A rental firm hires out welding equipment to fabricators for days or weeks at a time. Customers are asking for automatic MIG/MAG seams on work too large to bring to a robot cell. The firm needs a hand-pushed welding cart with a six-axis collaborative arm. The arm works from the cart, or is lifted off and set on steel work beside it without drilling. Users change weekly, handle it roughly and work among spatter and grinding dust. Depot mechanics must be able to renew a joint's bearings, seals or brake without buying a new joint.

The cart carries the firm's standard set:
- source: 593 × 310 × 562 mm, 50 kg
- cooler: 544 × 335 × 465 mm, 24 kg
- feeder: 685 mm long, 16 kg
- gas cylinder: 219 mm diameter

The tool face is ISO 9409-1-50-4-M6. The arm's foot takes four M8 on a 132 mm circle, to suit existing stands. Two emergency stops, one on the cart and one at the operator's hand, must each stop arm and arc. Welding current must not return through the arm's earth.

The maker builds machines, with machining, fabrication, coating and assembly in house, and regular suppliers of castings, forgings, pressings, extrusions, mouldings, printed parts, electronics and drives.

| Need | Target or limit |
|---|---|
| Volume | 200 a year |
| Reach; payload with torch | 922 mm; 5 kg |
| Joint speed | 180°/s |
| Repeatability | ±0.1 mm |
| Arm supply | 230 V, 600 W |
| Welding current | 250 A steady, 500 A for a quarter of the time |
| Length × width, arm parked | 2,100 × 1,050 mm |
| Mass without cylinder and wire | 260 kg |
| Part lifted onto the work, two people | 40 kg |
| Step for the cylinder | 170 mm |
| Push on handle; cylinder load | 500 N; 650 N |
| Arm protection | IP54 |
| Factory cost without welding set | €12,000 |

# The design

## What the cart has to carry

The cart weighs up to 260 kg, plus a 65 kg cylinder and a 15 kg spool. It rolls on uneven floors, so three wheels may carry everything. The arm must hold 5 kg at full stretch. Its base must also hold on bare steel, which is part of the welding circuit.

## Fitting the set into 2,100 mm

| Layout | Result |
|---|---|
| Source and cooler in line | The bay grows from 690 to at least 1,137 mm; about 2,300 mm overall. Too long. |
| Source on top of cooler | 1,027 mm of equipment on a 150 mm deck, with the feeder above it. High to load, and in the arm's way. |
| Source beside cooler | 335 + 310 + a 15 mm gap = 660 mm, within a 750 mm deck. Chosen. |

From the rear, the 1,300 mm deck holds the cylinder bay, the source and cooler with the feeder above the source, and a 310 mm control cabinet. The arm stands on the cabinet. A pedestal in front of the cabinet would add at least the 278 mm span of its base, for about 2,140 mm overall. Behind the cabinet, the arm would have to reach over it to the work.

The cylinder step sets the wheels. With 75 mm castors, the stack is 97 (castor) + 10 (pad) + 40 (tube) + 3 (deck) = 150 mm. A 100 mm wheel adds at least 25 mm and breaks the 170 mm limit. The usual rule, a third of the load on each castor, asks for (260 + 65 + 15) / 3 = 113 kg. But if the cart rocks on two diagonal castors, each briefly carries (260 + 65 + 15) / 2 = 170 kg, so I use low-profile castors rated at 200 kg; the real shares are still to be weighed. Without brakes the loaded cart could run away on a slope; all four castors have a brake pedal. After a straight push the pedals lie under the frame, with only 37 mm above them, too little for a boot. The user must pull the cart back until the front two stand out, and brake those. On a slope that means letting go of the handle, so this stays open: the rear castors must move back about 50 mm, to bring their pedals out after a push. Four M12 feet screw down to lift them off the floor and level the cart.

## A frame that survives customers

The base is 40 × 40 × 3 tube and the rack 40 × 40 × 2. Every post stands over a frame tube. If two posts alone take the 500 N push, the stress at the deck is 500 × 800 / 2 / 3,470 mm³ = 58 MPa. A cross tube runs under the cylinder.

The isolator sits in a pocket. The side panels lift out of welded channels.

## Holding the arm on cart and work

Bolts need drilled work, and electromagnets let go in a power cut. Four hand-switched permanent magnets of 1.35 kN, 214 × 220 mm apart, do neither. Against tipping they give 2 × 1,350 × 0.214 = 578 N m, against the 182 N m of a joint's brake. Paint, scale, dust or thin plate lowers that pull, so it must be tested on the coated cart top and on typical work.

On the cart, the magnets land on a 4 mm top backed by a 12 mm plate. Two tapered pins take the twist: at the brake's 182 N m each sees 182 / 0.214 = 850 N.

A 2 mm laminate disc, flanged bushes and ceramic dowels insulate the earthed foot from the magnet plate.

## Six joints from two sizes

Reach is 425 + 395 + 102 = 922 mm. A planetary gear with 3 arcminutes of lash would give 0.8 mm at that radius. I therefore use strain wave gears of ratio 101, with the wave generator pressed onto the rotor shaft.

To serve the cost aim there are only two module sizes, three of each. Using estimated link masses, with the load's centre 0.24 m beyond J4 and without the hanging torch package, J2 needs:

(9.2×0.21 + 3.0×0.68 + 1.5×0.82 + 1.5×0.92 + 0.3×0.95 + 5×1.06) × 9.81 = 119 N m

| Axis | Needs, static | Rated / peak | Motor × 101 × 0.8 | Brake × 101 |
|---|---|---|---|---|
| J1 | none when level | 125 / 150 N m | 129 N m | 182 N m |
| J2 | 119 N m | 125 / 150 | 129 | 182 |
| J3 | 53 N m | 125 / 150 | 129 | 182 |
| J4 | 14 N m with the load 0.24 m out | 14 / 28 | 20 | 35 |
| J5, J6 | 14 N m with the load 0.28 m out | 14 / 28 | 20 | 35 |

The gears limit the mean torque to 140 and 14 N m. Their crossed-roller bearings carry the links.

The links are drawn tubes, 86 × 3 and 80 × 2.5 mm, bonded and pinned to their ends. At the bored laps the upper tube sees 150,000 / 13,300 = 11 MPa, and even three times that at the pin holes is far below 6061-T6's yield of about 240 MPa, so a cast link would add tooling for no needed strength.

## Materials and processes at 200 carts a year

| Pieces | Material | Process and what it asks |
|---|---|---|
| Frame, rack | S235 tube | sawn and welded; straight cuts and mitres |
| Cabinet shell, door, pocket, side panels | DC01 sheet | laser cut and folded; relief at corners |
| Arm plate, torch bracket and clamp | 6061 | milled from plate |
| Joint housings, elbow | A356 | sand cast, machined at seats |
| Carriers, shields, output flanges | 6061 | turned, then milled and drilled |
| Rotor shafts | 42CrMo4 | turned; journals and seal tracks ground |
| Cable tubes | 304 | ends turned on precision tube |
| Caps; rings and bands | PC-ABS; TPU | injection moulded, two sizes |
| Forearm conduit clamp | PA12 | powder sintered; no tool for 200 |

At 600 housings a year per size, sand casting avoids both die-casting tools and billet milled to chips.

Gears, motors, brakes, encoders, bearings, magnets, castors and switchgear are bought.

## Wires through turning joints

Six loose PTFE wires run from drive to drive through the hollow shafts. At J1, 175° of twist spreads over 225 mm between a grommet and a tie. The wires are sized for 600 W at 48 V, which is 12.5 A, shared by two AWG16 wires per pole as far as J3.

The controller plans the arm's whole draw within a mean of 470 W at 48 V. With the drive supply taken as 90% efficient, and the logic supply as 85% at its full 60 W, the mains then gives 470 / 0.9 + 60 / 0.85 = 593 W. A plan of 600 W would draw 737 W.

The welding leads are 70 mm² copper: 500 A for a quarter of the time heats like 500 × √0.25 = 250 A.

Torch cable, gas and water share one conduit outside the arm, which slides in two holders.

Either emergency stop drops two contactors in series, closes the brakes and opens the source's enable loop.

## Building and opening it

1. Weld and coat the trolley; fit castors, feet and switchgear.
2. Mount the source, cooler, tray and feeder, then drop in the side panels.
3. Build each drive as a cartridge, slide it into its housing, and close it with the output flange and boards.
4. Join the arm from the foot outward; lay the bus and close the caps.
5. Fit the torch and conduit, and hang the door.

A joint opens by screws, rings and a puller on the wave generator. Only the magnets of the rotor and output encoder stay bonded to their shafts.

## Check against the brief

| Target | Verdict |
|---|---|
| Reach | Met, 922 mm |
| Payload | Not yet met; to be tested, at rest and in fast moves. The static sums give 119 of 125 N m at J2 and 14 of 14 at J4, if the load's centre stays within 0.24 m of J4. They leave out the hanging torch package, which can take both joints over their ratings. Both module sizes need stronger drives, sized with the package weighed and with the mass they add themselves, at some cost. The torch set uses 2.3 kg of the 5 kg. By estimate its own centre lies 0.28 m from J4, so the other 2.7 kg must sit within 0.2 m. |
| Speed | Just short at rated torque, and to be tested within the 470 W power plan: 180°/s needs 3,030 rpm, which both new motors must reach; the present large motor's rated point is 500 W / 1.6 N m = 2,984 rpm |
| Repeatability, IP54, stopping | To be tested, also after rough handling among spatter and grinding dust |
| Arm supply | Mean not yet shown: 593 W from the mains rests on assumed efficiencies; to be measured, and the 470 W plan lowered if it passes 600 W. Peaks not met: they reach 960 W at 48 V, and supply losses come on top; whether they may stay is a question to the buyer; if not, the controller must cap them |
| Welding current | Leads met in free air, where 70 mm² bears about 350 A steadily; the lead in the conduit and the whole set to be tested |
| Size | Met, about 1,860 × 935 mm over conduit and lugs |
| Mass | Estimated 230 kg; to be weighed |
| Lifted part | Not yet shown: estimated 22 + 9 + 2.3 = 33 kg, before stronger magnets and drives and the torch package's hanging share; to be weighed with all of them |
| Cylinder step | Met, 150 mm on the castors, 165 mm with the feet fully down |
| Handle push | Met by calculation, 58 MPa in the posts against S235's 235 MPa; welds to be tested |
| Cylinder load | Met in the cross tube, 650 × 670 / 4 / 4,860 mm³ = 22 MPa against 235 MPa; deck and welds to be tested |
| Tool face, foot, standard set | Met |
| Earth path, depot repair | Met by construction; insulation to be tested |
| Cost | Not costed; two joint sizes, sand castings and stock tube serve it; to be costed with the new drives before release |

Trade-offs, of which the first and third stay open:
- **Twist on the work.** Friction alone holds it: 4 × 1,350 × 0.15 × 0.153 = 124 N m, with friction taken at 0.15. That is below J1's 150 N m peak and its brake's 182 N m. The controller must therefore hold J1 to 80 N m, on the cart too, so that no user has to switch it; friction of 0.10 still bears 83 N m. An emergency stop may still shift the base. Each magnet needs over 182 / (4 × 0.15 × 0.153) = 1,983 N, with a margin to be set by pull tests, and more if J1's new drive brings a stronger brake; about 7 kg of the lift is left for stronger magnets, drives and the torch package's hanging share together.
- **Torch package.** At 3.5 m, it keeps the lifted-off arm close beside the cart.
- **Joint travel.** Near the ends the torch can meet cart or arm, and the conduit bends tightly. The controller must refuse any taught path that brings the torch within 50 mm of the arm, or of the cart while the arm stands on it, or that turns a joint past the angle at which the conduit starts to bend tightly. Those angles are still to be measured. At each start the controller must take the arm to stand on the cart, until the user enters otherwise.
- **Small wheels.** They roll poorly over cables and sills.

The model that follows still lacks the rear castors' move, the stronger magnets and drives, J1's 80 N m limit and the path checks. Next:

1. Weigh the torch package, size the new drives by it and the new magnets by pull tests, and draw them in, with the rear castors moved back; then cost the cart. Release waits for all of this.
2. Measure the angles at which the conduit bends tightly, and set them in the controller with J1's limit and the path checks; release waits for these too.
3. Measure the mean draw from the mains and ask the buyer about peaks; release waits for both.

design.py (build123d, millimetres) builds the pieces and their assembly, and ends with product, the parts list, where each made piece names the folder of its shop programs. Its other words: bodies: what moves as one, the first standing still; joins: how the copies of a body hold; joints: a tree, each at 0 in the pose drawn; couples: gears, screws, belts and cables; rolls: how it runs on the floor; order: each copy with the way it comes from, and how far; show: about six seconds of the product at work; along: threaded on before the wire is fixed; yearly: how many are made in a year; spec: the ratings, loads, sizes and flows of such a product; drives: what moves each axis; tools: tool points with their payload; unit: two parts of one bought reducer or screw; harnesses: wires and cables with their ends, holds and runs, cut to length. Part 1 of 5:

FILE: design.py
"""Mobile cobot welding cart: a 5 kg, 922 mm six-axis arm on a magnet base, with MIG source, cooler and feeder on a welded trolley."""
from dataclasses import dataclass
from math import cos, radians, sin, tan

from build123d import *


# ---------------------------------------------------------------- trolley
DECK_L, DECK_Z, DECK_T = 1300, 150, 3
DECK_W = 750
TUBE, TUBE_R = 40, 4
FRAME_WALL, RACK_WALL = 3, 2
FRAME_Z = DECK_Z - DECK_T - TUBE
CROSS_X = (-1195, -1020, -660, -280)
POST_X, RACK_Y, RACK_H, RUNG_Z, HOOP_Z = -1020, 320, 800, 530, 673
RACK_L = DECK_L + POST_X - TUBE / 2
CASTOR_X, CASTOR_Y, CASTOR_TRAIL, WHEEL_D, WHEEL_W = (-1195, -55), 45, 30, 75, 30
CASTOR_PLATE, CASTOR_PITCH, PAD = (96, 74, 3), (76, 56), (100, 80, 10)
CASTOR_H = FRAME_Z - PAD[2]
LEVELLER_X, LEVELLER_D, LEVELLER_LIFT, LEVELLER_M = (-1020, -280), 80, (21, 7), 12
PANEL_T, PANEL_LIP, PANEL_HIGH, PANEL_LOW, PANEL_KNEES = 1.5, 20, 413, 297, (210, 393)
GUIDE_LEG, GUIDE_W, GUIDE_DROP = 20, 24, 4
LEVELLER_SOLE, LEVELLER_H, LEVELLER_JACK = 3, 125, 15  # rubber sole, top of the stem, and how far the feet raise the castors off the floor
CHAIN_Z, CHAIN_LINK, CHAIN_LINKS = 880, (4, 32, 17), 16  # round the gas cylinder: height; wire, pitch and width of a link
LUG_W, LUG_T, LUG_EYE, LUG_HOLE = 20, 4, 11, 10

# ---------------------------------------------------------------- cabinet; places are measured from its rear, near, lower corner
CAB_L, CAB_H, CAB_T, TOP_T = 310, 510, 2, 4
CAB_TOP = DECK_Z + CAB_H
PANEL_L = -CAB_L - POST_X - TUBE / 2 - 2 * (PANEL_T + 2)
SLOT, SLOT_PITCH, SLOT_COUNT, SLOT_Z = (30, 5), (40, 30.5), (5, 7), 250
LAMP_X, LAMP_Z, LAMP_D, LAMP_HOLE = (87, 167, 247), 410, 30, 22.5  # IEC 60947-5-1 panel hole
POCKET_AT, POCKET_W, POCKET_DEPTH, ISOLATOR_PITCH = (219, 72), 88, 36, 48
RATING_AT, RATING, RATING_PITCH = (88, 96), (160, 100, 1), (147, 87)
HATCH, HATCH_PITCH = (146, 430, 2), (130, 180)
HATCH_OPENING, HATCH_OPENING_Y = (114, 200), 100
HATCH_GASKET, HATCH_SPACER = (16, 3), (4.3, 8, 2)  # the cover stops on the spacers, with the foam squeezed by a third
JAMB, JAMB_LIP, DOOR_GAP, DOOR_LIP, HINGE_Z, HINGE_PITCH, LOCK_IN = 40, 16, 3, 14, (90, 416), (30, 30), 55
REBATE_T, REBATE_POST, REBATE_RAIL = 4, (40, CAB_H - TOP_T), 25  # flat bars behind the jambs' lips, which the door overlaps all round
DOOR_CLEAR = DECK_W - 2 * (JAMB - CAB_T + REBATE_POST[0])
DOOR_SEAL, SEAL_IN, SEAL_R = (12, JAMB_LIP - CAB_T + 0.3, 1.5), (27, 13), 25  # width, height as the shut door squeezes it from 17, and wall; from the door's edges to its middle
DOOR_W, DOOR_H = DECK_W - 2 * (JAMB + DOOR_GAP), CAB_H - TOP_T - 2 * DOOR_GAP
LOCK_FLATS, LOCK_SQUARE, LOCK_CAM, LOCK_GRIP = 20, 8, 32, JAMB_LIP + REBATE_T + 0.1
LANDING = (268, 320, 12)  # steel under the magnets, borne by the rear wall and a beam over the door
FAN_AT, FAN_W, FAN_T, FAN_PITCH, STOP_AT, MAINS_AT, EARTH_AT = (170, 270), 120, 25, 105, (36, 470), (220, 50), (160, 50)  # far wall
ARM_GLAND_AT, PENDANT_GLAND_AT, HOOK_AT, HOOK, HOOK_T = (45, 50), (90, 95), (155, 395), (50, 142, 45), 3  # far wall
STRAP_SLOT, STRAP_PITCH, STRAP_SLOTS, COIL_R = (14, 4), 16, 8, 130  # on the hook
FILTER, VENT_MAT = (126, 10), (206, 200, 8)  # the fan draws its air in through the one, and it leaves through the other
PENDANT, PENDANT_AT, PENDANT_STOP_Y = (56, 130, 34), (257, 470), 34  # the operator's button box, parked on the top
LINK_AT = (640, 40)  # gland for the source's data cable
BACKPLATE, BACKPLATE_PITCH, BACKPLATE_Z, BOSS_H = (560, 400, 2), (520, 320), 275, 20
PANEL_EARTH_AT, DOOR_EARTH_AT = (190, -170), (250, 60)
RAIL_L, RAIL_Z, RAIL_W, RAIL_H = 400, 80, 35, 7.5  # EN 60715 top-hat rail
CONTROLLER, CONTROLLER_Z, CONTROLLER_PITCH = (245, 130, 45), -125, (261, 100)
RAIL_UNITS = {"Breaker": ([-150], 36, 85, 70, 18), "Logic supply": ([-80], 40, 90, 100, 8), "Drive supply": ([25], 110, 125, 150, 8),
              "Contactor": ([110, 160], 45, 77, 86, 10)}  # places, width, height, depth, pitch of the terminals

# ---------------------------------------------------------------- welding equipment
COOLER_AT, COOLER, COOLER_HANDLES, HANDLE = (-919, 45), (544, 335, 465), (59, 495), (30, 215, 46)
SOURCE_AT, SOURCE, UNIT_FEET = (-1021, 395), (585, 310, 562), 12
TRAY_X, TRAY, TRAY_T, TRAY_GAP, TRAY_BRACKET_X, TRAY_SPACER_X, TRAY_SPACER_PITCH = -766, (522, 250, 25), 2, 15, -594, -780, 200
TRAY_Z = DECK_Z + SOURCE[2] + TRAY_GAP
BRACKET_W, BRACKET_FOOT, BRACKET_H, BRACKET_T, BRACKET_HOLES = 35, 32, 40, 2, (20, 29)
FEEDER_W, SPOOL_AT, SPOOL_D, SPOOL_W, SPOOL_RIBS = 230, (-234, 215), 294, 150, (50, 81, 104, 126)
FEEDER_SIDE = [(-206, 27), (239, 27), (276, 51), (303, 186), (276, 303), (246, 341), (-37, 341), (-37, 331), (-206, 331)]
FEEDER_DOOR = [(-36, 49), (179, 49), (179, 81), (216, 95), (234, 191), (211, 264), (177, 276), (175, 345), (-36, 345)]
FEEDER_BEZEL = 18  # from the door to the seam of the front moulding
EURO_AT, EURO_L = (272, -40, 101), 197
CONDUIT_D, CUFF_DEPTH = 33.5, 40

# ---------------------------------------------------------------- magnet base
ARM_X, ARM_Y = -CAB_L / 2, 190
MAGNET_D, MAGNET_H, MAGNET_CAP, MAGNET_PITCH, MAGNET_SCREWS = 64, 48, 20, (214, 220), 40
ARM_PLATE = (258, 280, 15)
INSULATOR_T, INSULATOR_RIM, FOOT_BUSH, FOOT_WASHER = 2, 2, (8.2, 10, 17), (8.4, 16, 1.6)  # keep the welding current off the arm's earth; bush: bore, shank, collar
PLATE_Z = CAB_TOP + MAGNET_H + MAGNET_CAP
ARM_Z = PLATE_Z + ARM_PLATE[2] + INSULATOR_T
LOCATOR_BAR, LOCATOR_D, LOCATOR_TIP, LOCATOR_SPIGOT, LOCATOR_LAND, LOCATOR_CONE, LOCATOR_SLOT = 22, 20, 5, 12, 6, 13, 2  # pins between the magnets

# ---------------------------------------------------------------- arm
SHOULDER_H, UPPER_ARM, FOREARM, FLANGE_REACH = 152, 425, 395, 100
SHOULDER_ANGLE, ELBOW_ANGLE, WRIST_ANGLE = -33, 106, 15
FOOT_D, FOOT_RIM, FOOT_PCD, FOOT_SCALLOP, FOOT_SOCKET_Z = 149, 18, 132, 20, 38
UPPER_TUBE, FORE_TUBE = (86, 3), (80, 2.5)  # walls
UPPER_COLLAR, FORE_COLLAR = 10, 3
LAP, BOND, LAP_SKIM = 28, 0.2, 1  # bonded lap of the link tubes, its gap, and what boring adds to the drawn bore
LINK_PIN, LINK_PIN_ANGLES = (5, 8), (60, 120)  # flush pins on the far side clock each lap and back its bond
ELBOW_RUN, ELBOW_WALL, ELBOW_FULLNESS = 66, 4, 2.4
SEAM, BAND_T, BAND_PLAY = 1, 1.5, 0.4
BAND_STRETCH = 1.5  # a seam band's bore is moulded so much smaller than its seat
CAP_T, CAP_H, CAP_R, RING_T = 2, 5, 1, (1, 2.2)  # a cap's wall, height and edge; its ring at the rim and at the crown
CAP_SPIGOT, CAP_BEAD, CAP_BEAD_Z, RING_PLAY = 2.5, 0.4, 3.2, 0.02
BROW, BROW_STEP, BROW_H = (72, 90), 9, (1.2, 2.6)  # the oval boss opposite a wrist housing's port: width and height, rim round its upper step, and how far both steps stand out
ZERO_MARK = (2, 4, 0.7)  # cutter, length and depth of the notch by which a joint is zeroed
LIP_T, BOARD_T = 5, 1.6
GASKET_T, GASKET_SEAT, GASKET_RIM = 1.5, 1, 1.5  # the cap stops on the rim, with the foam squeezed by a third
SLIP, PRESS, PILOT_PLAY, LEAD_IN = 0.04, 0.01, 0.1, 0.5
SOFT_PRESS, SEAL_PRESS = 0.08, 0.2  # of plugs and of lip seals
SHRINK = 0.09  # of a stator in its carrier; 0.04 is left when both are 60 K warmer
SHIELD_PILOT = 0.02  # the end shield's pilot is so much over the stator's seat, whose mouth the shrink fit opens by 0.03
CAM_PRESS, CAM_HUB, PULLER_M = 0.025, 5, 2.5  # the wave generator's interference on its shaft, its hub's wall and its pulling threads
SHIELD_LIP, BEARING_PROUD, SPRING_ROOM, DISC_FLOAT = 1, 0.15, 2, 0.3  # the rear bearing stands proud of its seat by more than its width can fall short
TUBE_HUB_H, TUBE_FLAT, TUBE_SCREW, TUBE_SCREW_ANGLES, KEY_HOLE = 5.5, 0.4, (3, 6), (147, 213), 3.5  # the cable tube's hold in the output flange
POST_ANGLE, BRAKE_ANGLE, TIE_ANGLE = 60, 20, -62  # first board post, first brake screw, and the way the bus wires run under their tie
PLUG_ANGLES = {"port": -31, "motor": 95, "brake": 148, "encoder": 212, "tube": 265, "wrist": 180}
CLOSE_FIT, NOSE_Z, BRIDGE_LIP, GROMMET_LIP, TIE_HOLE = 0.02, 0.5, 0.8, 1.2, 3


@dataclass(frozen=True)
class Module:
    """One size of joint. z runs from the housing's output face to its cap, and the side port looks along x."""
    name: str
    d: float
    length: float
    port_z: float
    neck_x: float
    neck_d: float
    band_w: float
    wall: float
    lip_d: float
    window: tuple
    socket_d: float
    recess_d: float
    web_z: float
    dowel: float
    m: float
    ring_screws: int
    gear_screws: int
    spline_screws: int
    screw_lengths: dict
    seal: tuple
    nose_seal: tuple
    shaft_seal: tuple
    spline_z: float
    spline_d: float
    spline_w: float
    spline_pcd: float
    pilot_d: float
    pitch_d: float
    race_d: float
    gear_d: float
    gear_pcd: float
    brim_z: float
    carrier_z: float
    shoulder_z: float
    shoulder_d: float
    shoulder_t: float
    motor_z: float
    hub_d: float
    cup_d: float
    stator: tuple
    winding: float
    rotor_bore: float
    bearing: tuple
    bearing_name: str
    retainer: tuple
    shaft_ring: tuple
    wave_spring: tuple
    shaft_bore: float
    flats: tuple
    circlip: tuple
    tube_d: float
    tube_bore: float
    tube_bearing: tuple
    tube_hub: float
    set_screw: tuple
    bridge_t: float
    grommet: tuple
    shield_t: float
    small_m: float
    brake: tuple
    posts: tuple
    encoder_d: tuple
    board_d: float
    plug_r: dict
    inlet: tuple
    tie_at: tuple

    band_d = property(lambda j: j.neck_d - 1)
    floor_z = property(lambda j: -SEAM - j.band_w)
    dowel_r = property(lambda j: (j.socket_d + j.recess_d) / 4)
    cap_pcd = property(lambda j: j.lip_d + 7)
    crown_d = property(lambda j: j.lip_d - 2)
    race_z = property(lambda j: j.spline_z + j.spline_w)
    cam_z = property(lambda j: j.spline_z + 2)
    stack_z = property(lambda j: j.motor_z + 1 + j.winding)
    stack_top = property(lambda j: j.stack_z + j.stator[2])
    rear_z = property(lambda j: j.stack_top + j.winding + 1)
    cup_top = property(lambda j: j.rear_z + 2)
    shield_top = property(lambda j: j.cup_top + j.shield_t)
    spring_z = property(lambda j: j.motor_z - j.bearing[2] - SPRING_ROOM)
    seal_z = property(lambda j: j.spring_z - 1)
    fixed_top = property(lambda j: j.shield_top - SHIELD_LIP)
    fixed_z = property(lambda j: j.fixed_top - j.bearing[2])
    journal_top = property(lambda j: j.fixed_top + j.shaft_ring[1] + 1.3)
    tube_z = property(lambda j: j.web_z - TUBE_HUB_H)
    post_pcd = property(lambda j: (j.cup_d + j.stator[0]) / 2)
    read_z = property(lambda j: j.shield_top + j.posts[0])
    shaft_top = property(lambda j: j.read_z - 4)
    track_z = property(lambda j: j.read_z - 0.7)
    hub_z = property(lambda j: j.shaft_top - j.set_screw[0] - 1.5)
    bridge_z = property(lambda j: j.read_z + BOARD_T)
    tube_top = property(lambda j: j.bridge_z + BRIDGE_LIP + j.tube_bearing[2])
    board_z = property(lambda j: j.bridge_z + j.bridge_t + j.posts[1])
    gasket_d = property(lambda j: j.d - 2 * GASKET_RIM)
    stator_seat = property(lambda j: j.stator[0] - SHRINK)
    brim_bore = property(lambda j: j.race_d + 3)
    seat_d = property(lambda j: j.bearing[0] - 1)
    cam_d = property(lambda j: j.bearing[0] - 2)
    read_bore = property(lambda j: j.tube_bearing[1] - 1)
    offset = property(lambda j: j.port_z + SEAM + j.neck_x)


LARGE = Module(
    name="Large", d=116, length=131, port_z=73, neck_x=72, neck_d=112, band_w=13,
    wall=4, lip_d=96, window=(36, 50), socket_d=101, recess_d=86, web_z=-5, dowel=4, m=4, ring_screws=10, gear_screws=12, spline_screws=16,
    screw_lengths={"ring": 12, "gear": 35, "flange": 30, "shield": 16, "retainer": 6, "brake": 20, "board": 6},
    seal=(100, 110, 5), nose_seal=(21, 29, 4), shaft_seal=(24, 32, 4),
    spline_z=6, spline_d=85, spline_w=10, spline_pcd=77, pilot_d=68, pitch_d=63.5, race_d=89, gear_d=110, gear_pcd=102,
    brim_z=36, carrier_z=39, shoulder_z=45, shoulder_d=93, shoulder_t=8, motor_z=41, hub_d=46, cup_d=88,
    stator=(76, 46, 24), winding=4, rotor_bore=30, bearing=(25, 37, 7), bearing_name="6805", shaft_bore=19, flats=(0.8, 0.8), circlip=(22, 1.2),
    retainer=(34, 52, 45), shaft_ring=(23.9, 1.2, 2.2), wave_spring=(0.47, 3.8, 100, 3.6),
    tube_d=18, tube_bore=14, tube_bearing=(17, 23, 4), tube_hub=30, set_screw=(2.5, 10), bridge_t=2, grommet=(5.2, 13, 17),
    shield_t=8, small_m=3, brake=(66, 14, 58), posts=(23, 6), encoder_d=(32, 48), board_d=93,
    plug_r={"motor": 29, "brake": 36, "encoder": 36, "tube": 29, "wrist": 22}, inlet=(24, 12), tie_at=(28, -10))
SMALL = Module(
    name="Small", d=80, length=96, port_z=50, neck_x=51, neck_d=77, band_w=10,
    wall=3.5, lip_d=62, window=(24, 34), socket_d=68, recess_d=55, web_z=-4, dowel=3, m=3, ring_screws=8, gear_screws=8, spline_screws=8,
    screw_lengths={"ring": 10, "gear": 25, "flange": 20, "shield": 12, "retainer": 5, "brake": 16, "board": 5},
    seal=(62, 70, 4), nose_seal=(14, 20, 3), shaft_seal=(16, 22, 3),
    spline_z=4, spline_d=50, spline_w=7, spline_pcd=44, pilot_d=38, pitch_d=35.5, race_d=54, gear_d=70, gear_pcd=64,
    brim_z=25, carrier_z=27.5, shoulder_z=31, shoulder_d=58, shoulder_t=6.5, motor_z=29, hub_d=32, cup_d=56,
    stator=(45, 28, 12), winding=3, rotor_bore=20, bearing=(17, 26, 5), bearing_name="6803", shaft_bore=12, flats=(0.4, 0.6), circlip=(14.3, 1),
    retainer=(23.5, 41, 34.5), shaft_ring=(16.2, 1, 1.6), wave_spring=(0.35, 3.2, 60, 2.6),
    tube_d=11, tube_bore=7, tube_bearing=(10, 15, 4), tube_hub=22, set_screw=(2, 6), bridge_t=1.5, grommet=(3.2, 8, 11),
    shield_t=5.5, small_m=2.5, brake=(44, 11, 38), posts=(19, 5), encoder_d=(20, 31), board_d=60,
    plug_r={"motor": 21.5, "brake": 22, "encoder": 22, "tube": 21}, inlet=(15, 9), tie_at=(17.5, -5))

# ---------------------------------------------------------------- tool, in the frame of the sixth joint: z up, x toward the torch
FACE_Z = SMALL.port_z - FLANGE_REACH
FACE_D, FACE_PCD, FACE_RECESS, FACE_PIN = 63, 50, 31.5, 6  # ISO 9409-1-50-4-M6
TOOL_SOCKET_Z, TOOL_SOCKET_ANGLE, TOOL_LAMP_ANGLE, TOOL_WAIST_Z = -18, 255, 228, -25
TOOL_ROOM_D, TOOL_FLOOR_Z, TOOL_BOARD_D, TOOL_BOARD_PCD = 52, -36, 48, 39
ADAPTER_D, ADAPTER_H, ADAPTER_FLAT = 66, 30, 29
TORCH_X, TORCH_GRIP_D, CLAMP_Z, CLAMP_H, CLAMP_W, CLAMP_BACK, CLAMP_FRONT, CLAMP_GAP = 222, 32, -139, 37, 56, 27, 24, 1
CRANK_T, CRANK_KNEE, CRANK_ANGLE, CRANK_SLOPE, CRANK_R = 28, (66, -52), 27, 92, 7
SENSOR, SENSOR_AT, SENSOR_PITCH = (100, 68, 27), 34, 50
LENS_X, LENS_D, LOOK_AHEAD = 35, 12, 25  # the weld runs along y, and the sensor aims at the seam ahead of the wire
MOUNT_PIN, MOUNT_PIN_Y, TORCH_KEY, KEY_DEPTH = (5, 12), 9, (4, 12), 3  # dowels at both ends of the bracket, and the pin that clocks the torch
NECK_D, NECK_STRAIGHT, NECK_R, NECK_ANGLE, NOZZLE_L = 18, 105, 200, 15, 60
GRIP_D, GRIP_H, GRIP_END, GRIP_PITCH = 62, 20, 12, 36
POD_AT, POD_D, POD_SPAN, POD_KEYS_Z = (25, -40), 27, (-24, 20), (-9, 3)
BOOT_TOPS = (36, 0)  # of the sleeves over the two hanging plugs
CABLE_TIE, TIE_HEAD, FLANGE_TIE_Z, FLANGE_TIE_ANGLE, CLAMP_TIE_X = (3.6, 1.2), 6, -35, -50, -20

# ---------------------------------------------------------------- conduit holders
STRAP_S, STRAP_W, STRAP_T, PIPE_CLAMP_W, PIPE_BOSS, HOLDER_STEM, HOLDER_SWING = 144, 44, 2, 20, 66, 57, 36
FORE_CLAMP_S, FORE_CLAMP_OUT, FORE_CLAMP_TILT, FORE_CLAMP_EAR, FORE_LID_H = 328, 77, 11, 48, 27
FORE_CLAMP_W = (24, 34, 28)  # at the screw, the conduit and the pin
FORE_EAR_T, FORE_SCREW_Y, FORE_PIN, FORE_PIN_Y, FORE_FORK = 7, -42, (6, 26), 44, 15
FORE_BORE_LEAN = (-8, 5)  # leads the conduit past the wrist and up to the torch
FORE_STRAP_W, FORE_BAND_W, FORE_BOSS, FORE_INSERT = 22, 16, 49, (6, 8)
FORE_WASHER = (6.4, 18, 1.6)  # ISO 7093, spreads the stem screw's load on the nylon
HOLDER_W, HOLDER_L, HOLDER_BACK, HOLDER_FRONT, HOLDER_PITCH, HOLDER_TILT = 22, 58, 29, 24, 46, 14
HOLDER_BORE, HOLDER_MOUTH = CONDUIT_D + 1.5, 3  # the conduit slides and turns in its holders

# ---------------------------------------------------------------- fasteners
PITCH = {2: 0.4, 2.5: 0.45, 3: 0.5, 4: 0.7, 5: 0.8, 6: 1, 8: 1.25, 10: 1.5, 12: 1.75}
CLEAR = {2.5: 2.9, 3: 3.4, 4: 4.5, 5: 5.5, 6: 6.6, 8: 9, 10: 11, 12: 14}
CAP_HEAD = {2.5: 4.5, 3: 5.5, 4: 7, 5: 8.5, 6: 10, 8: 13, 10: 16}
HEX_KEY = {2.5: 2, 3: 2.5, 4: 3, 5: 4, 6: 5, 8: 6, 10: 8}
SMALL_KEY = {3: 2, 4: 2.5, 5: 3, 6: 4}
SPANNER = {5: (8, 3.5), 6: (10, 4), 8: (13, 5.3), 10: (16, 6.4)}
WELD_NUT = {5: (7, 10, 4), 12: (15, 19, 10)}  # DIN 929: hole for the pilot, across flats, height
CLINCH_HOLE, RIVET_HOLE = 5.4, 4.1  # for an M4 clinch nut and a 4 mm rivet
SINK = 2.24  # ISO 10642 head, in diameters

X, Y, Z = Vector(1, 0, 0), Vector(0, 1, 0), Vector(0, 0, 1)
CUT = Mode.SUBTRACT


# ================================================================ features
@dataclass(frozen=True)
class Holes:
    """Like holes, each a mouth and the way in. thread: tapped depth; head: a counterbore's diameter and depth."""
    mouths: list
    d: float
    depth: float
    thread: float = 0
    blind: bool = False
    reamed: bool = False
    sink: float = 0
    head: tuple = None
    fine: float = 0

    pitch = property(lambda h: h.fine or PITCH[h.d])
    core = property(lambda h: h.d - h.pitch if h.thread else h.d)


def tapped(mouths, m, thread):
    """Blind tapped holes, drilled three pitches deeper than the thread."""
    return Holes(mouths, m, thread + 3 * PITCH[m], thread, blind=True)


def polar(r, angle, z=0):
    return Vector(r * cos(radians(angle)), r * sin(radians(angle)), z)


def circle_of(pcd, count, z, way, start=0):
    return [(polar(pcd / 2, start + 360 * k / count, z), way) for k in range(count)]


def radial(d, angles, z):
    return [(polar(d / 2, a, z), polar(-1, a)) for a in angles]


def corners(pitch, plane=Plane.XY, centre=(0, 0)):
    """The mouths of a rectangle of holes that go into a plane; a pitch of 0 gives a pair."""
    spots = sorted({(centre[0] + a * pitch[0] / 2, centre[1] + b * pitch[1] / 2) for a in (-1, 1) for b in (-1, 1)})
    return [(plane.from_local_coords(s), -plane.z_dir) for s in spots]


def frame(origin, z_dir=Z, x_dir=None):
    return Location(Plane(origin=origin, x_dir=x_dir, z_dir=z_dir))


def outline(profile):
    """Radius and height of each corner of a turned profile given as (diameter, z) or (diameter, z, chamfer)."""
    spots, out = [Vector(p[0] / 2, p[1]) for p in profile], []
    for k, (p, here) in enumerate(zip(profile, spots)):
        sides = (spots[k - 1], spots[(k + 1) % len(spots)])
        out += [here + (s - here).normalized() * p[2] for s in sides] if len(p) > 2 else [here]
    return [(v.X, v.Y) for v in out]


def turned(profile, mode=Mode.ADD, at=Location()):
    """Revolves a profile about the z axis of a place."""
    plane = Plane(at * Location(Plane.XZ))
    with BuildSketch(plane) as section:
        Polygon(*outline(profile), align=None)
    revolve(section.sketch, Axis(plane.origin, plane.y_dir), mode=mode)


def ring(bore, d, z0, z1, mode=Mode.ADD, at=Location()):
    turned([(bore, z0), (d, z0), (d, z1), (bore, z1)], mode, at)


def rod(start, way, d, length, mode=Mode.ADD):
    ring(0, d, 0, length, mode, frame(start, way))


def prism(points, plane, length, mode=Mode.ADD, r=0):
    """Extrudes a polygon along the normal of its plane."""
    with BuildSketch(plane) as section:
        Polygon(*points, align=None)
        if r:
            fillet(section.vertices(), r)
    extrude(section.sketch, length, dir=plane.z_dir, mode=mode)


def block(xs, ys, zs, mode=Mode.ADD, r=0):
    prism([(xs[0], ys[0]), (xs[1], ys[0]), (xs[1], ys[1]), (xs[0], ys[1])], Plane.XY.offset(zs[0]), zs[1] - zs[0], mode, r)


def about(size, centre=0):
    return centre - size / 2, centre + size / 2


def side(y):
    """A plane for outlines in x and z; it extrudes toward the near side."""
    return Plane.XZ.offset(-y)


def end(x):
    """A plane for outlines in y and z; it extrudes toward the front."""
    return Plane.YZ.offset(x)


def hexagon(flats, z0, z1, mode=Mode.ADD, at=Location()):
    with BuildSketch(Plane(at).offset(z0)) as section:
        RegularPolygon(flats / 2, 6, major_radius=False, rotation=30)
    extrude(section.sketch, z1 - z0, mode=mode)


def drill(*patterns):
    """Cuts hole patterns, with their threads, countersinks, counterbores and drill points."""
    for h in patterns:
        wall = [(h.d, -1)]
        if h.sink:
            wall = [(h.sink, -1), (h.sink, 0), (h.d, (h.sink - h.d) / 2)]
        if h.head:
            wall = [(h.head[0], -1), h.head, (h.d, h.head[1])]
        if h.thread and h.blind:
            wall += [(h.d, h.thread), (h.core, h.thread)]
        point = 0.18 * h.core if h.blind else 0
        profile = [(0, -1), *wall, (wall[-1][0], h.depth), (0, h.depth + point)]
        with BuildPart(mode=Mode.PRIVATE) as tool:
            turned(profile)
        add([frame(*mouth) * tool.part for mouth in h.mouths], mode=CUT)


def fold(plane, a, b, leg, t, slant=0):
    """Folds a flange up from the edge a to b of a sheet that lies left of it, with an inside radius of one thickness.
    leg is the outside height. Gives the flange's own plane: x up the leg, y along the edge."""
    start, finish = plane.from_local_coords(a), plane.from_local_coords(b)
    along, length = (finish - start).normalized(), (finish - start).length
    out = along.cross(plane.z_dir)
    with BuildSketch(Plane(start + plane.z_dir * 2 * t, out, -along)) as bend:
        Circle(2 * t)
        Circle(t, mode=CUT)
        Rectangle(2 * t, 2 * t, align=(Align.MIN, Align.MAX), mode=Mode.INTERSECT)
    extrude(bend.sketch, length, dir=along)
    flange = Plane(start + (out + plane.z_dir) * 2 * t, plane.z_dir, -out)
    prism([(0, 0), (leg - 2 * t, max(-slant, 0)), (leg - 2 * t, length - max(slant, 0)), (0, length)], flange, t)
    return flange


def pan(points, leg, t, gaps=None):
    """A sheet with a flange on every edge. gaps: how far the flanges stop short of each corner."""
    prism(points, Plane.XY, t)
    gaps = gaps or [0.5] * len(points)
    for k in range(len(points)):
        a, b = Vector(points[k - 1]), Vector(points[k])
        way = (b - a).normalized()
        fold(Plane.XY, a + way * gaps[k - 1], b - way * gaps[k], leg, t)


def rectangle(length, width):
    return [(-length / 2, -width / 2), (length / 2, -width / 2), (length / 2, width / 2), (-length / 2, width / 2)]


# ================================================================ standard parts
def make_screw(standard, m, length):
    with BuildPart() as screw:
        tip = [(0, -length), (m, -length, 0.1 * m)]
        if standard == "ISO4762":
            turned([*tip, (m, 0), (CAP_HEAD[m], 0), (CAP_HEAD[m], m, 0.1 * m), (0, m)])
            hexagon(HEX_KEY[m], 0.45 * m, m, CUT)
        elif standard == "ISO10642":
            turned([*tip, (m, (1 - SINK) * m / 2), (SINK * m, 0), (0, 0)])
            hexagon(SMALL_KEY[m], -0.44 * m, 0, CUT)
        elif standard == "ISO7380":
            turned([*tip, (m, 0), (1.9 * m, 0), (1.9 * m, 0.1 * m), (1.5 * m, 0.38 * m), (0.8 * m, 0.55 * m), (0, 0.55 * m)])
            hexagon(SMALL_KEY[m], 0.2 * m, m, CUT)
        else:
            turned([*tip, (m, 0), (0, 0)])
            hexagon(SPANNER[m][0], 0, SPANNER[m][1])
    return screw.part


def make_nut(m, flats, height):
    with BuildPart() as nut:
        hexagon(flats, 0, height)
        ring(0, m, 0, height, CUT)
    return nut.part


def make_weld_nut(m):
    hole, flats, height = WELD_NUT[m]
    with BuildPart() as nut:
        hexagon(flats, 0, height)
        ring(0, hole - 0.2, -0.7, 0)
        ring(0, m, -1, height, CUT)
    return nut.part


def make_clinch_nut():
    with BuildPart() as nut:
        turned([(4, -0.9), (CLINCH_HOLE + PRESS, -0.9), (CLINCH_HOLE + PRESS, 0), (7.9, 0), (7.9, 2), (4, 2)])
    return nut.part


def make_earth_stud():
    with BuildPart() as stud:
        turned([(0, 0), (5, 0), (5, 20, 0.6), (0, 20)])
    return stud.part


def make_rivet():
    grip = CAB_T + RATING[2]
    with BuildPart() as rivet:
        turned([(0, 2.4), (3, 2.1), (5.6, 1.2), (7, 0), (4, 0), (4, -grip / 2), (0, -grip / 2)])
        mirror(about=Plane.XY.offset(-grip / 2))
    return rivet.part


def make_dowel(d, length):
    with BuildPart() as dowel:
        turned([(0, 0), (d + PRESS, 0, 0.3), (d + PRESS, length, 0.3), (0, length)])
    return dowel.part


def make_spring_pin(d, length):
    """A slotted pin, 0.4 to 0.7 over size when free, drawn as its hole closes it."""
    with BuildPart() as pin:
        turned([(0.6 * d, 0), (d + PRESS, 0, 0.6), (d + PRESS, length, 0.6), (0.6 * d, length)])
        block((0, d), about(0.5), (0, length), CUT)
    return pin.part


def make_sleeve(bore, d, length):
    with BuildPart() as sleeve:
        ring(bore, d, 0, length)
    return sleeve.part


def make_insert(m, hole, length):
    with BuildPart() as insert:
        ring(m, hole + 2 * PRESS, -length, 0)
    return insert.part


def standoff_thread(m, length):
    depth = min(length - 0.8, 2 * m + 1)
    return Holes([(Z * length, -Z)], m, depth, depth)


def make_set_screw(m, length):
    with BuildPart() as screw:
        turned([(0, -length), (m, -length, 0.2 * m), (m, 0), (0, 0)])
        hexagon(m / 2, -m, 0, CUT)
    return screw.part


def standoff_stud(m, length):
    """The short standoffs reach through the encoder's bridge and read head."""
    return 2 * m + (length < 10)


def make_standoff(m, length):
    with BuildPart() as standoff:
        hexagon(m + 2, 0, length)
        ring(0, m, -standoff_stud(m, length), 0)
        drill(standoff_thread(m, length))
    return standoff.part


GLAND_BORE, ARM_CABLE_D = 10, 11


def make_gland(m, bore):
    with BuildPart() as gland:
        turned([(0, -8), (m, -8), (m, 0), (m - 0.8, 0), (m - 0.8, 5.5), (m + 5.2, 5.5), (m + 5.2, 19), (m - 0.8, 25), (0, 25)])
        hexagon(m + 3, 0, 3.5, at=Rot(0, 0, 30))
        ring(0, bore, -8, 25, CUT)
    return gland.part


# ================================================================ joint modules
def ring_angles(j):
    return [360 * (k + 0.5) / j.ring_screws for k in range(j.ring_screws)]


def socket_holes(j):
    """Under the seam band: countersunk holes all round, and the hole of the dowel that clocks the coupling"""
    return {"ring": Holes(radial(j.band_d, ring_angles(j), -SEAM - j.band_w / 2), CLEAR[j.m], (j.band_d - j.socket_d) / 2 + 0.5, sink=SINK * j.m + 0.4),
            "dowel": Holes([(Vector(j.dowel_r, 0, j.floor_z), -Z)], j.dowel + 0.1, 5, blind=True)}


def spigot_holes(j):
    rim = (j.socket_d - j.recess_d) / 2 + 0.5
    return {"ring": Holes(radial(j.socket_d, ring_angles(j), -SEAM - j.band_w / 2), j.m, rim, rim),
            "dowel": Holes([(Vector(j.dowel_r, 0, j.floor_z), Z)], j.dowel, 6, blind=True, reamed=True)}


def socket_profile(j):
    """The female half of a coupling, from the root of the band's seat over the mouth to the bore's floor."""
    return [(j.band_d, j.floor_z), (j.band_d, -SEAM), (j.socket_d, -SEAM, LEAD_IN), (j.socket_d, j.floor_z)]


def spigot_profile(j):
    """The male half of a coupling, from the floor of its recess round to the seam."""
    return [(j.recess_d, j.web_z), (j.recess_d, j.floor_z), (j.socket_d - PILOT_PLAY, j.floor_z, LEAD_IN), (j.socket_d - PILOT_PLAY, -SEAM / 2)]


def moved(holes, at):
    mouths = [((at * Pos(p)).position, (at * Pos(way)).position - at.position) for p, way in holes.mouths]
    return Holes(**{**vars(holes), "mouths": mouths})


def port(j):
    """The frame of whatever is coupled to a housing's side port."""
    return frame((j.neck_x + SEAM, 0, j.port_z), X, Y)


def housing_holes(j):
    return {"gear": Holes(circle_of(j.gear_pcd, j.gear_screws, j.shoulder_z, Z), j.m, j.shoulder_t + 2, j.shoulder_t + 2),
            "cap": Holes(circle_of(j.cap_pcd, 3, j.length - GASKET_SEAT, -Z, POST_ANGLE), 3, LIP_T + 1, LIP_T + 1),
            **{name: moved(holes, port(j)) for name, holes in socket_holes(j).items()}}


def housing_room(j):
    """The cored room round the motor, the pocket behind the side port and the cable window between them"""
    with BuildPart() as room:
        rod((0, 0, j.port_z), X, j.recess_d, j.neck_x - j.band_w + 1)
        ring(0, j.d - 1, 0, j.length, CUT)
        with BuildSketch(Plane.XZ):
            with Locations((0, j.shoulder_z + j.shoulder_t)):
                room_side = Rectangle(j.d / 2 - j.wall, j.length - LIP_T - j.shoulder_z - j.shoulder_t, align=Align.MIN)
            fillet(room_side.vertices().group_by(Axis.X)[-1], 2)
        revolve(axis=Axis.Z)
        with BuildSketch(Plane.YZ):
            with Locations((0, j.port_z + j.window[1] / 5)):
                RectangleRounded(*j.window, 8)
        extrude(amount=j.d / 2 + 1)
    return room.part


def housing_brow(j):
    """An oval boss in two steps, which follows the barrel."""
    with BuildPart() as brow:
        for k, height in enumerate(BROW_H):
            with BuildPart():
                with BuildSketch(end(0)):
                    with Locations((0, j.port_z)):
                        Ellipse(BROW[0] / 2 - k * BROW_STEP, BROW[1] / 2 - k * BROW_STEP / 3)
                extrude(amount=-j.d)
                ring(j.d - j.wall, j.d + 2 * height, 0, j.length, Mode.INTERSECT)
    return brow.part


def housing_skin(j):
    with BuildPart() as skin:
        ring(0, j.d, 0, j.length, at=Rot(0, 0, 180))
        rod((0, 0, j.port_z), X, j.neck_d, j.neck_x)
        if j is SMALL:
            add(housing_brow(j))
    return skin.part


def zero_mark(j):
    return -X * (j.d / 2 + ZERO_MARK[0] / 2 - ZERO_MARK[2])


def make_housing(j):
    seat_z = j.length - GASKET_SEAT
    with BuildPart() as housing:
        add(housing_skin(j))
        add(housing_room(j), mode=CUT)
        turned([(0, 0), (j.gear_d + 2 * LEAD_IN, 0), (j.gear_d, LEAD_IN), (j.gear_d, j.shoulder_z), (j.shoulder_d, j.shoulder_z), (j.shoulder_d, j.port_z), (0, j.port_z)], CUT)
        turned([(0, j.port_z), (j.lip_d, j.port_z), (j.lip_d, seat_z, LEAD_IN), (j.gasket_d, seat_z), (j.gasket_d, j.length), (0, j.length)], CUT)
        turned([(j.d, 0), (j.d, j.floor_z), *socket_profile(j), (0, j.floor_z), (0, 0)], CUT, port(j))
        rod(zero_mark(j), Z, *ZERO_MARK[:2], CUT)
        drill(*housing_holes(j).values())
    return housing.part


def output_flange_profile(j):
    """As turned; the web round the cable tube's hub is milled down afterwards."""
    seal_top, clip_room, seat = NOSE_Z + j.nose_seal[2], j.cam_d + 11, j.tube_bearing[0]
    return [(j.recess_d, j.tube_z), *spigot_profile(j)[1:], (j.seal[0], -SEAM / 2), (j.seal[0], j.spline_z, LEAD_IN), (j.pilot_d - SLIP, j.spline_z), (j.pilot_d - SLIP, j.spline_z + 1.5, 0.3),
            (clip_room, j.spline_z + 1.5), (clip_room, seal_top), (j.nose_seal[1], seal_top, 0.3), (j.nose_seal[1], NOSE_Z), (seat, NOSE_Z, 0.2), (seat, j.tube_z)]


def output_flange_holes(j):
    """The key for the tube's set screws comes through the spigot's rim, between the heads of the spline screws"""
    z, wall = j.web_z - 2.5, (j.tube_hub - j.tube_bearing[0]) / 2 + 0.5
    return {"spline": Holes(circle_of(j.spline_pcd, j.spline_screws, j.web_z, Z), CLEAR[j.m], j.spline_z - j.web_z), **spigot_holes(j),
            "key": Holes(radial(j.socket_d, TUBE_SCREW_ANGLES, z), KEY_HOLE, (j.socket_d - j.recess_d) / 2 + 0.5),
            "tube": Holes(radial(j.tube_hub, TUBE_SCREW_ANGLES, z), TUBE_SCREW[0], wall, wall)}


def make_output_flange(j):
    with BuildPart() as flange:
        turned(output_flange_profile(j))
        ring(j.tube_hub, j.recess_d, j.tube_z, j.web_z, CUT)
        drill(*output_flange_holes(j).values())
    return flange.part


def cable_tube_profile(j):
    """Its lower shoulder sets its depth in the output flange and bears no load; the upper one carries the output encoder's ring, under a ball bearing"""
    seat, ring_z = j.tube_bearing[0] - CLOSE_FIT, j.shaft_top + 1
    return [(j.tube_bore, j.tube_z, LEAD_IN), (seat, j.tube_z, 0.3), (seat, NOSE_Z), (j.tube_d, NOSE_Z), (j.tube_d, ring_z), (seat, ring_z), (seat, j.tube_top, 0.3), (j.tube_bore, j.tube_top, LEAD_IN)]


def tube_flats(j):
    """A set screw bears on each, so the output encoder's zero can't slip; z points out of the flat, y along the tube"""
    r = (j.tube_bearing[0] - CLOSE_FIT) / 2 - TUBE_FLAT
    return [Plane(Z * p.Z - way * r, way.cross(Z), -way) for p, way in output_flange_holes(j)["tube"].mouths]


def make_cable_tube(j):
    with BuildPart() as tube:
        turned(cable_tube_profile(j))
        for flat in tube_flats(j):
            prism(rectangle(j.tube_d, 2 * (flat.origin.Z - j.tube_z)), flat, 1, CUT)
    return tube.part


def bridge_profile(j):
    """Holds the cable tube's bearing, and centres the encoders' read head on it by a pilot"""
    (bore, d, _), top, seat_z, pilot_z = j.tube_bearing, j.bridge_z + j.bridge_t, j.bridge_z + BRIDGE_LIP, j.read_z + 0.2
    return [(bore + 1.5, pilot_z), (j.read_bore - SLIP, pilot_z, 0.3), (j.read_bore - SLIP, j.bridge_z), (j.cup_d, j.bridge_z, 0.3), (j.cup_d, top, 0.3), (d + 4, top), (d + 4, j.tube_top),
            (d - PRESS, j.tube_top, 0.3), (d - PRESS, seat_z), (d - 1.5, seat_z), (d - 1.5, seat_z - 0.2), (bore + 1.5, seat_z - 0.2)]


def bridge_holes(j):
    return Holes(circle_of(j.post_pcd, 3, j.bridge_z + j.bridge_t, -Z, POST_ANGLE), j.small_m + 0.2, j.bridge_t)


def make_encoder_bridge(j):
    with BuildPart() as bridge:
        turned(bridge_profile(j))
        drill(bridge_holes(j))
    return bridge.part


def carrier_profile(j):
    """Its pilot centres it in the flexspline's brim; the housing's bore is clear of it.
    The front bearing floats in an H7 seat, on the wave spring that preloads both bearings"""
    nose_z = j.seal_z - j.shaft_seal[2]
    return [(j.shaft_seal[1], nose_z, 0.3), (j.hub_d, nose_z, LEAD_IN), (j.hub_d, j.carrier_z - 1), (j.brim_bore - SLIP, j.carrier_z - 1, 0.3), (j.brim_bore - SLIP, j.carrier_z),
            (j.gear_d - 2 * PILOT_PLAY, j.carrier_z, 0.3), (j.gear_d - 2 * PILOT_PLAY, j.shoulder_z, LEAD_IN),
            (j.cup_d, j.shoulder_z), (j.cup_d, j.cup_top, LEAD_IN), (j.stator_seat, j.cup_top, LEAD_IN), (j.stator_seat, j.stack_z), (j.stator[0] - 2, j.stack_z),
            (j.stator[0] - 2, j.motor_z), (j.bearing[1] + PRESS, j.motor_z, LEAD_IN), (j.bearing[1] + PRESS, j.spring_z),
            (j.bearing[0] + 2, j.spring_z), (j.bearing[0] + 2, j.seal_z), (j.shaft_seal[1], j.seal_z)]


def carrier_holes(j):
    return {"gear": Holes(circle_of(j.gear_pcd, j.gear_screws, j.shoulder_z, -Z), CLEAR[j.m], j.shoulder_z - j.carrier_z),
            "shield": tapped(circle_of(j.post_pcd, 3, j.cup_top, -Z), j.small_m, j.screw_lengths["shield"] - j.shield_t + 1.5)}


LEAD_SLOT = 8  # way out for the motor's leads


def make_carrier(j):
    with BuildPart() as carrier:
        turned(carrier_profile(j))
        with BuildSketch(Plane.XY.offset(j.stack_top - 1)):
            with Locations(polar(j.stator[0] / 2, PLUG_ANGLES["motor"])):
                SlotCenterToCenter(2 * LEAD_SLOT, LEAD_SLOT, rotation=PLUG_ANGLES["motor"])
        extrude(amount=j.cup_top, mode=CUT)
        drill(*carrier_holes(j).values())
    return carrier.part


def shield_profile(j):
    """The rear bearing locates the rotor against the wave generator's thrust: a retainer clamps its outer ring against the lip"""
    recess, floor = j.retainer[1] + 0.6, j.fixed_z + BEARING_PROUD
    return [(recess, j.rear_z), (j.stator_seat + SHIELD_PILOT, j.rear_z, LEAD_IN), (j.stator_seat + SHIELD_PILOT, j.cup_top), (j.cup_d, j.cup_top), (j.cup_d, j.shield_top, 0.3),
            (j.retainer[0], j.shield_top), (j.retainer[0], j.fixed_top), (j.bearing[1], j.fixed_top), (j.bearing[1], floor, LEAD_IN), (recess, floor)]


def retainer_threads(j):
    t = j.fixed_z - j.rear_z
    return Holes(circle_of(j.retainer[2], 3, t, -Z, BRAKE_ANGLE + 60), j.small_m, t, t)


def make_bearing_retainer(j):
    with BuildPart() as retainer:
        ring(*j.retainer[:2], 0, j.fixed_z - j.rear_z)
        drill(retainer_threads(j))
    return retainer.part


def lead_notch(j):
    """The motor's leads stand in it while the housing goes over them"""
    return Holes([(polar((j.stator[0] + LEAD_SLOT) / 2, PLUG_ANGLES["motor"], j.shield_top), -Z)], LEAD_SLOT, j.shield_t)


def shield_holes(j):
    return {"carrier": Holes(circle_of(j.post_pcd, 3, j.shield_top, -Z), CLEAR[j.small_m], j.shield_t),
            "posts": Holes(circle_of(j.post_pcd, 3, j.shield_top, -Z, POST_ANGLE), j.small_m, j.shield_t, j.shield_t),
            "retainer": Holes(circle_of(j.retainer[2], 3, j.shield_top, -Z, BRAKE_ANGLE + 60), CLEAR[j.small_m], j.shield_top - j.fixed_z,
                              head=(CAP_HEAD[j.small_m] + 0.5, j.shield_top - j.rear_z - j.screw_lengths["retainer"] + 0.2)),
            "brake": Holes(circle_of(j.brake[2], 3, j.shield_top, -Z, BRAKE_ANGLE), j.small_m, j.shield_t + 2, j.shield_t + 2)}


def make_shield(j):
    with BuildPart() as shield:
        turned(shield_profile(j))
        drill(lead_notch(j))
        drill(*shield_holes(j).values())
    return shield.part


def shaft_flats(j):
    """The flats that back the wave generator's press fit and drive the brake hub: distance from the axis, start and end."""
    return [(j.cam_d / 2 - j.flats[0], NOSE_Z + j.nose_seal[2] + 0.5, j.race_z + 4), (j.seat_d / 2 - j.flats[1], j.journal_top, j.shaft_top)]


def shaft_rounds(j):
    """Diameter, start and end of what is ground: nose seal's track, wave generator's seat, shaft seal's track and both journals.
    Each is larger than the one before, so nothing is pressed over a seal's track."""
    (_, seat_z, cam_top), (_, brake_z, _) = shaft_flats(j)
    journal, journal_z = j.bearing[0] + PRESS, j.motor_z - j.bearing[2] - 0.5
    return [(j.nose_seal[0], NOSE_Z + 0.5, seat_z), (j.cam_d + CAM_PRESS, seat_z, cam_top), (j.shaft_seal[0], cam_top, journal_z), (journal, journal_z, j.motor_z), (journal, j.fixed_z, brake_z)]


def shaft_grooves(j):
    """DIN 471 grooves behind the rear bearing and in front of the wave generator: diameter, start and end."""
    return [(j.shaft_ring[0], j.fixed_top, j.fixed_top + j.shaft_ring[1] + 0.1), (j.circlip[0], j.cam_z - j.circlip[1] - 0.1, j.cam_z)]

def shaft_profile(j, stock=0):
    *front, (journal, _, brake_z) = [(d + stock, z0, z1) for d, z0, z1 in shaft_rounds(j)]
    seat, shoulder, rotor = j.seat_d - SLIP, j.bearing[0] + 2.5, j.rotor_bore - SLIP
    return [(j.shaft_bore, front[0][1]), *(p for d, z0, z1 in front for p in ((d, z0, 0.2), (d, z1))), (shoulder, j.motor_z), (shoulder, j.motor_z + 1),
            (j.rotor_bore + 3, j.motor_z + 1), (j.rotor_bore + 3, j.stack_z - 1), (rotor, j.stack_z - 1), (rotor, j.stack_top + 1), (shoulder, j.stack_top + 2), (shoulder, j.fixed_z),
            (journal, j.fixed_z), (journal, brake_z, 0.3), (seat, brake_z), (seat, j.shaft_top, 0.3), (j.shaft_bore, j.shaft_top)]


def make_shaft(j):
    with BuildPart() as shaft:
        turned(shaft_profile(j))
        for root, *span in shaft_grooves(j):
            ring(root, j.rotor_bore, *span, CUT)
        for x, *span in shaft_flats(j):
            block((x, j.seat_d), about(j.seat_d), span, CUT)
    return shaft.part


def cap_profile(j):
    """A moulding of one wall: the flange on the gasket, a spigot in the housing's lip, and a crown whose bead holds the ring."""
    crown, inside, low, flange, bead, top = j.crown_d, j.crown_d - 2 * CAP_T, j.length - CAP_SPIGOT, j.length + CAP_T, j.length + CAP_BEAD_Z, j.length + CAP_H
    return [(0, top - CAP_T), (inside, top - CAP_T, 0.5), (inside + 1.5, low), (j.lip_d - 0.4, low, LEAD_IN), (j.lip_d - 0.3, j.length), (j.d, j.length), (j.d - 0.1, flange),
            (crown, flange), (crown, bead), (crown + 2 * CAP_BEAD, bead + CAP_BEAD), (crown + 2 * CAP_BEAD, top), (0, top)]


def cap_holes(j):
    return {"cap": Holes(circle_of(j.cap_pcd, 3, j.length + CAP_T, -Z, POST_ANGLE), CLEAR[3], CAP_T, sink=SINK * 3 + 0.2)}


def cap_moulding(j):
    with BuildPart() as moulding:
        turned(cap_profile(j))
        fillet(moulding.edges().sort_by(Axis.Z)[-1], CAP_R)
    return moulding.part


def make_cap(j):
    with BuildPart() as cap:
        add(cap_moulding(j))
        drill(*cap_holes(j).values())
    return cap.part


def cap_ring_profile(j):
    bore, lip = j.crown_d + 2 * RING_PLAY, CAP_BEAD_Z - CAP_T
    return [(bore, 0, 0.3), (j.d - 0.6, 0), (j.d - 0.7, RING_T[0]), (bore + 5, RING_T[1]), (bore + 2 * CAP_BEAD + 0.1, RING_T[1]), (bore + 2 * CAP_BEAD, lip + CAP_BEAD), (bore, lip)]


def make_cap_ring(j):
    """The soft bumper ring that covers the cap's screws. It is stretched over the crown, and its lip snaps in under the bead."""
    with BuildPart() as trim:
        turned(cap_ring_profile(j))
    return trim.part


def make_gasket(j):
    with BuildPart() as gasket:
        ring(j.lip_d, j.gasket_d - 0.4, 0, GASKET_T)
        drill(Holes(circle_of(j.cap_pcd, 3, 0, Z, POST_ANGLE), CLEAR[3], GASKET_T))
    return gasket.part


def make_band(j):
    """An endless elastic band, which is stretched over the barrel and grips in the groove over a coupling's screws. Its bore is drawn as moulded."""
    bore, d, width = j.band_d - BAND_STRETCH, j.band_d + 2 * BAND_T, j.band_w - BAND_PLAY
    with BuildPart() as band:
        turned([(bore, 0), (d, 0), (d - 0.3, width, 0.3), (bore, width)])
    return band.part


# ---------------------------------------------------------------- bought parts of a joint
def race(j, play):
    middle = (j.race_z + j.brim_z - 1) / 2
    return [(j.race_d + play, middle - 2), (j.race_d + 4 + play, middle), (j.race_d + play, middle + 2)]


def inner_race_holes(j):
    depth = j.screw_lengths["flange"] - (j.race_z - j.web_z) + 2
    return Holes(circle_of(j.spline_pcd, j.spline_screws, j.race_z, Z), j.m, depth, depth)


def gear_holes(j):
    return Holes(circle_of(j.gear_pcd, j.gear_screws, j.race_z + 1, Z), CLEAR[j.m], j.carrier_z - j.race_z)


def make_circular_spline(j):
    with BuildPart() as spline:
        turned([(j.pilot_d, j.spline_z, LEAD_IN), (j.spline_d, j.spline_z, 0.3), (j.spline_d, j.race_z), (j.pitch_d + 0.1, j.race_z), (j.pitch_d + 0.1, j.cam_z), (j.pilot_d, j.cam_z)])
        drill(Holes(circle_of(j.spline_pcd, j.spline_screws, j.spline_z, Z), CLEAR[j.m], j.spline_w))
    return spline.part


def make_flexspline(j):
    with BuildPart() as hat:
        turned([(j.pitch_d - 1.2, j.cam_z + 0.5), (j.pitch_d, j.cam_z + 0.5), (j.pitch_d, j.brim_z + 0.6), (j.brim_bore, j.brim_z + 0.6), (j.brim_bore, j.brim_z), (j.gear_d - SLIP, j.brim_z),
                (j.gear_d - SLIP, j.carrier_z, 0.3), (j.brim_bore, j.carrier_z), (j.brim_bore, j.brim_z + 1.2), (j.pitch_d - 1.2, j.brim_z + 1.2)])
        drill(gear_holes(j))
    return hat.part


def add_driving_flat(j, k, z0, z1):
    block((shaft_flats(j)[k][0] + CLOSE_FIT, j.seat_d / 2 + 0.5), about(j.seat_d / 2.4), (z0, z1))


def puller_threads(j):
    depth = shaft_flats(j)[0][2] - j.cam_z
    return Holes(circle_of(j.cam_d + CAM_HUB, 2, j.cam_z, Z, 90), PULLER_M, depth, depth)


def make_wave_generator(j):
    """Ordered in one piece, without the Oldham hub. Its press fit bears over ten times the motor's peak torque with no lash."""
    top, hub = shaft_flats(j)[0][2], j.cam_d + 2 * CAM_HUB
    with BuildPart() as cam:
        turned([(j.cam_d, j.cam_z), (hub, j.cam_z), (hub, j.cam_z + 1), (j.pitch_d - 1.3, j.cam_z + 1, LEAD_IN), (j.pitch_d - 1.3, j.race_z + 1, LEAD_IN),
                (hub, j.race_z + 1), (hub, top), (j.cam_d, top)])
        add_driving_flat(j, 0, j.cam_z, top)
        drill(puller_threads(j))
    return cam.part


def make_circlip(j):
    bore, t = j.circlip
    with BuildPart() as clip:
        with BuildSketch(Plane.XY.offset(j.cam_z - t)):
            with Locations((-0.5, 0)):
                Circle(bore / 2 + 2)
            with Locations([(bore / 2 + 1.7, y) for y in about(4.6)]):
                Circle(1.9)
                Circle(0.85, mode=CUT)
            Circle(bore / 2, mode=CUT)
            Rectangle(bore, 1.2, align=(Align.MIN, Align.CENTER), mode=CUT)
        extrude(amount=t)
    return clip.part


def make_shaft_ring(j):
    """A spiral ring without lugs, behind the rear bearing's inner ring."""
    bore, t, wall = j.shaft_ring
    with BuildPart() as clip:
        ring(bore, bore + 2 * wall, j.fixed_top, j.fixed_top + t)
        block((-bore, 0), about(1), (j.fixed_top, j.fixed_top + t), CUT)
    return clip.part


def make_tube_bush(j):
    """Grips the bus wires where they leave the last joint for the tool board."""
    with BuildPart() as bush:
        turned([(j.grommet[0], -1, 0.4), (j.tube_bearing[0], -1), (j.tube_bearing[0], 0), (j.tube_bore + SEAL_PRESS, 0), (j.tube_bore + SEAL_PRESS, 4, 0.4), (j.grommet[0], 4, 0.6)])
    return bush.part


def make_grommet(j, bundle):
    """Sits in the driver board's centre hole, and grips the bus wires clear of the turning cable tube."""
    _, groove, d = j.grommet
    with BuildPart() as grommet:
        turned([(bundle, -GROMMET_LIP, 0.7), (d, -GROMMET_LIP, 0.6), (d, 0), (groove, 0), (groove, BOARD_T), (d, BOARD_T), (d, BOARD_T + GROMMET_LIP, 0.6), (bundle, BOARD_T + GROMMET_LIP, 0.7)])
    return grommet.part


def make_inner_race(j):
    with BuildPart() as inner:
        turned([(j.pitch_d + 2, j.race_z), (j.race_d, j.race_z), *race(j, 0), (j.race_d, j.brim_z - 1), (j.pitch_d + 2, j.brim_z - 1)])
        drill(inner_race_holes(j))
    return inner.part


def make_outer_race(j):
    with BuildPart() as outer:
        turned([(j.gear_d - SLIP, j.race_z + 1, 0.3), (j.race_d + 0.1, j.race_z + 1), *race(j, 0.1), (j.race_d + 0.1, j.brim_z), (j.gear_d - SLIP, j.brim_z)])
        drill(gear_holes(j))
    return outer.part


def make_lip_seal(bore, d, width):
    with BuildPart() as seal:
        turned([(bore, 0), (d + SEAL_PRESS, 0), (d + SEAL_PRESS, width, 0.4), (d - 2, width), (d - 2, 1.2), (bore + 1.6, 1.2), (bore + 1.6, width - 0.6), (bore, width - 0.6)])
    return seal.part


def make_stator(j):
    d, bore, _ = j.stator
    with BuildPart() as stator:
        turned([(bore, j.stack_z), (d, j.stack_z, LEAD_IN), (d, j.stack_top), (bore, j.stack_top)])
        turned([(bore + 2, j.stack_z - j.winding, 1), (d - 4, j.stack_z - j.winding, 1), (d - 4, j.stack_top + j.winding, 0.5), (bore + 2, j.stack_top + j.winding, 1)])
    return stator.part


def make_rotor(j):
    with BuildPart() as rotor:
        turned([(j.rotor_bore, j.stack_z - 1, LEAD_IN), (j.stator[1] - 1, j.stack_z - 1), (j.stator[1] - 1, j.stack_top + 1), (j.rotor_bore, j.stack_top + 1)])
        with BuildSketch(Plane.XY.offset(j.stack_z - 1)):  # gaps between the sixteen magnets
            with PolarLocations(j.stator[1] / 2 - 0.5, 16):
                Rectangle(3, 0.8)
        extrude(amount=j.stator[2] + 2, mode=CUT)
    return rotor.part


def raceway(d, width):
    return [(d, width / 2 - 1), (d - width / 5, width / 2), (d, width / 2 + 1)]


def make_bearing_inner(bore, d, width):
    land = bore + 0.32 * (d - bore)
    with BuildPart() as inner:
        turned([(bore, 0, 0.3), (land, 0), *raceway(land, width), (land, width), (bore, width, 0.3)])
    return inner.part


def make_bearing_outer(bore, d, width):
    lip, land = bore + 0.32 * (d - bore) + 0.1, d - 0.32 * (d - bore)
    with BuildPart() as outer:
        turned([(lip, 0.3), (land, 0.3), (land, 0), (d, 0, 0.3), (d, width, 0.3), (land, width), (land, width - 0.3), (lip, width - 0.3), *raceway(lip, width)[::-1]])
    return outer.part


def make_preload_spring(j):
    """One open turn of three waves, drawn 0.2 higher than its room."""
    t, *_, wall = j.wave_spring
    r, rise = (j.bearing[1] - 0.4 - wall) / 2, SPRING_ROOM + 0.2 - t
    with BuildPart() as spring:
        for angle in range(10, 360, 10):
            with BuildSketch(Plane(polar(r, angle, t / 2 + rise * (1 + sin(radians(3 * angle))) / 2), polar(1, angle), polar(1, angle + 90))):
                Rectangle(wall, t)
        loft(ruled=True)
    return spring.part


def brake_holes(j):
    return Holes(circle_of(j.brake[2], 3, j.shield_top + j.brake[1], -Z, BRAKE_ANGLE), CLEAR[j.small_m], j.brake[1])


def make_brake(j):
    d, height, pcd = j.brake
    top = j.shield_top + height
    with BuildPart() as brake:
        ring(j.seat_d + 6, d, j.shield_top, top)
        ring(0, pcd - 5, top - 4.1, top - 1.9, CUT)
        ring(d - 1, d, top - 6, top - 5.6, CUT)
        drill(brake_holes(j))
    return brake.part


def make_brake_disc(j):
    """Its hub floats on the shaft's flat, between the shoulder and the motor encoder's ring."""
    top, hub = j.shield_top + j.brake[1], (j.journal_top + DISC_FLOAT, j.hub_z - DISC_FLOAT)
    with BuildPart() as disc:
        ring(j.seat_d, j.seat_d + 4, *hub)
        ring(j.seat_d, j.brake[2] - 6, top - 4, top - 2)
        add_driving_flat(j, 1, *hub)
    return disc.part


def encoder_thread(j):
    r = j.encoder_d[1] / 2
    depth = r - shaft_flats(j)[1][0]
    return Holes([(Vector(r, 0, (j.hub_z + j.shaft_top) / 2), -X)], j.set_screw[0], depth, depth)
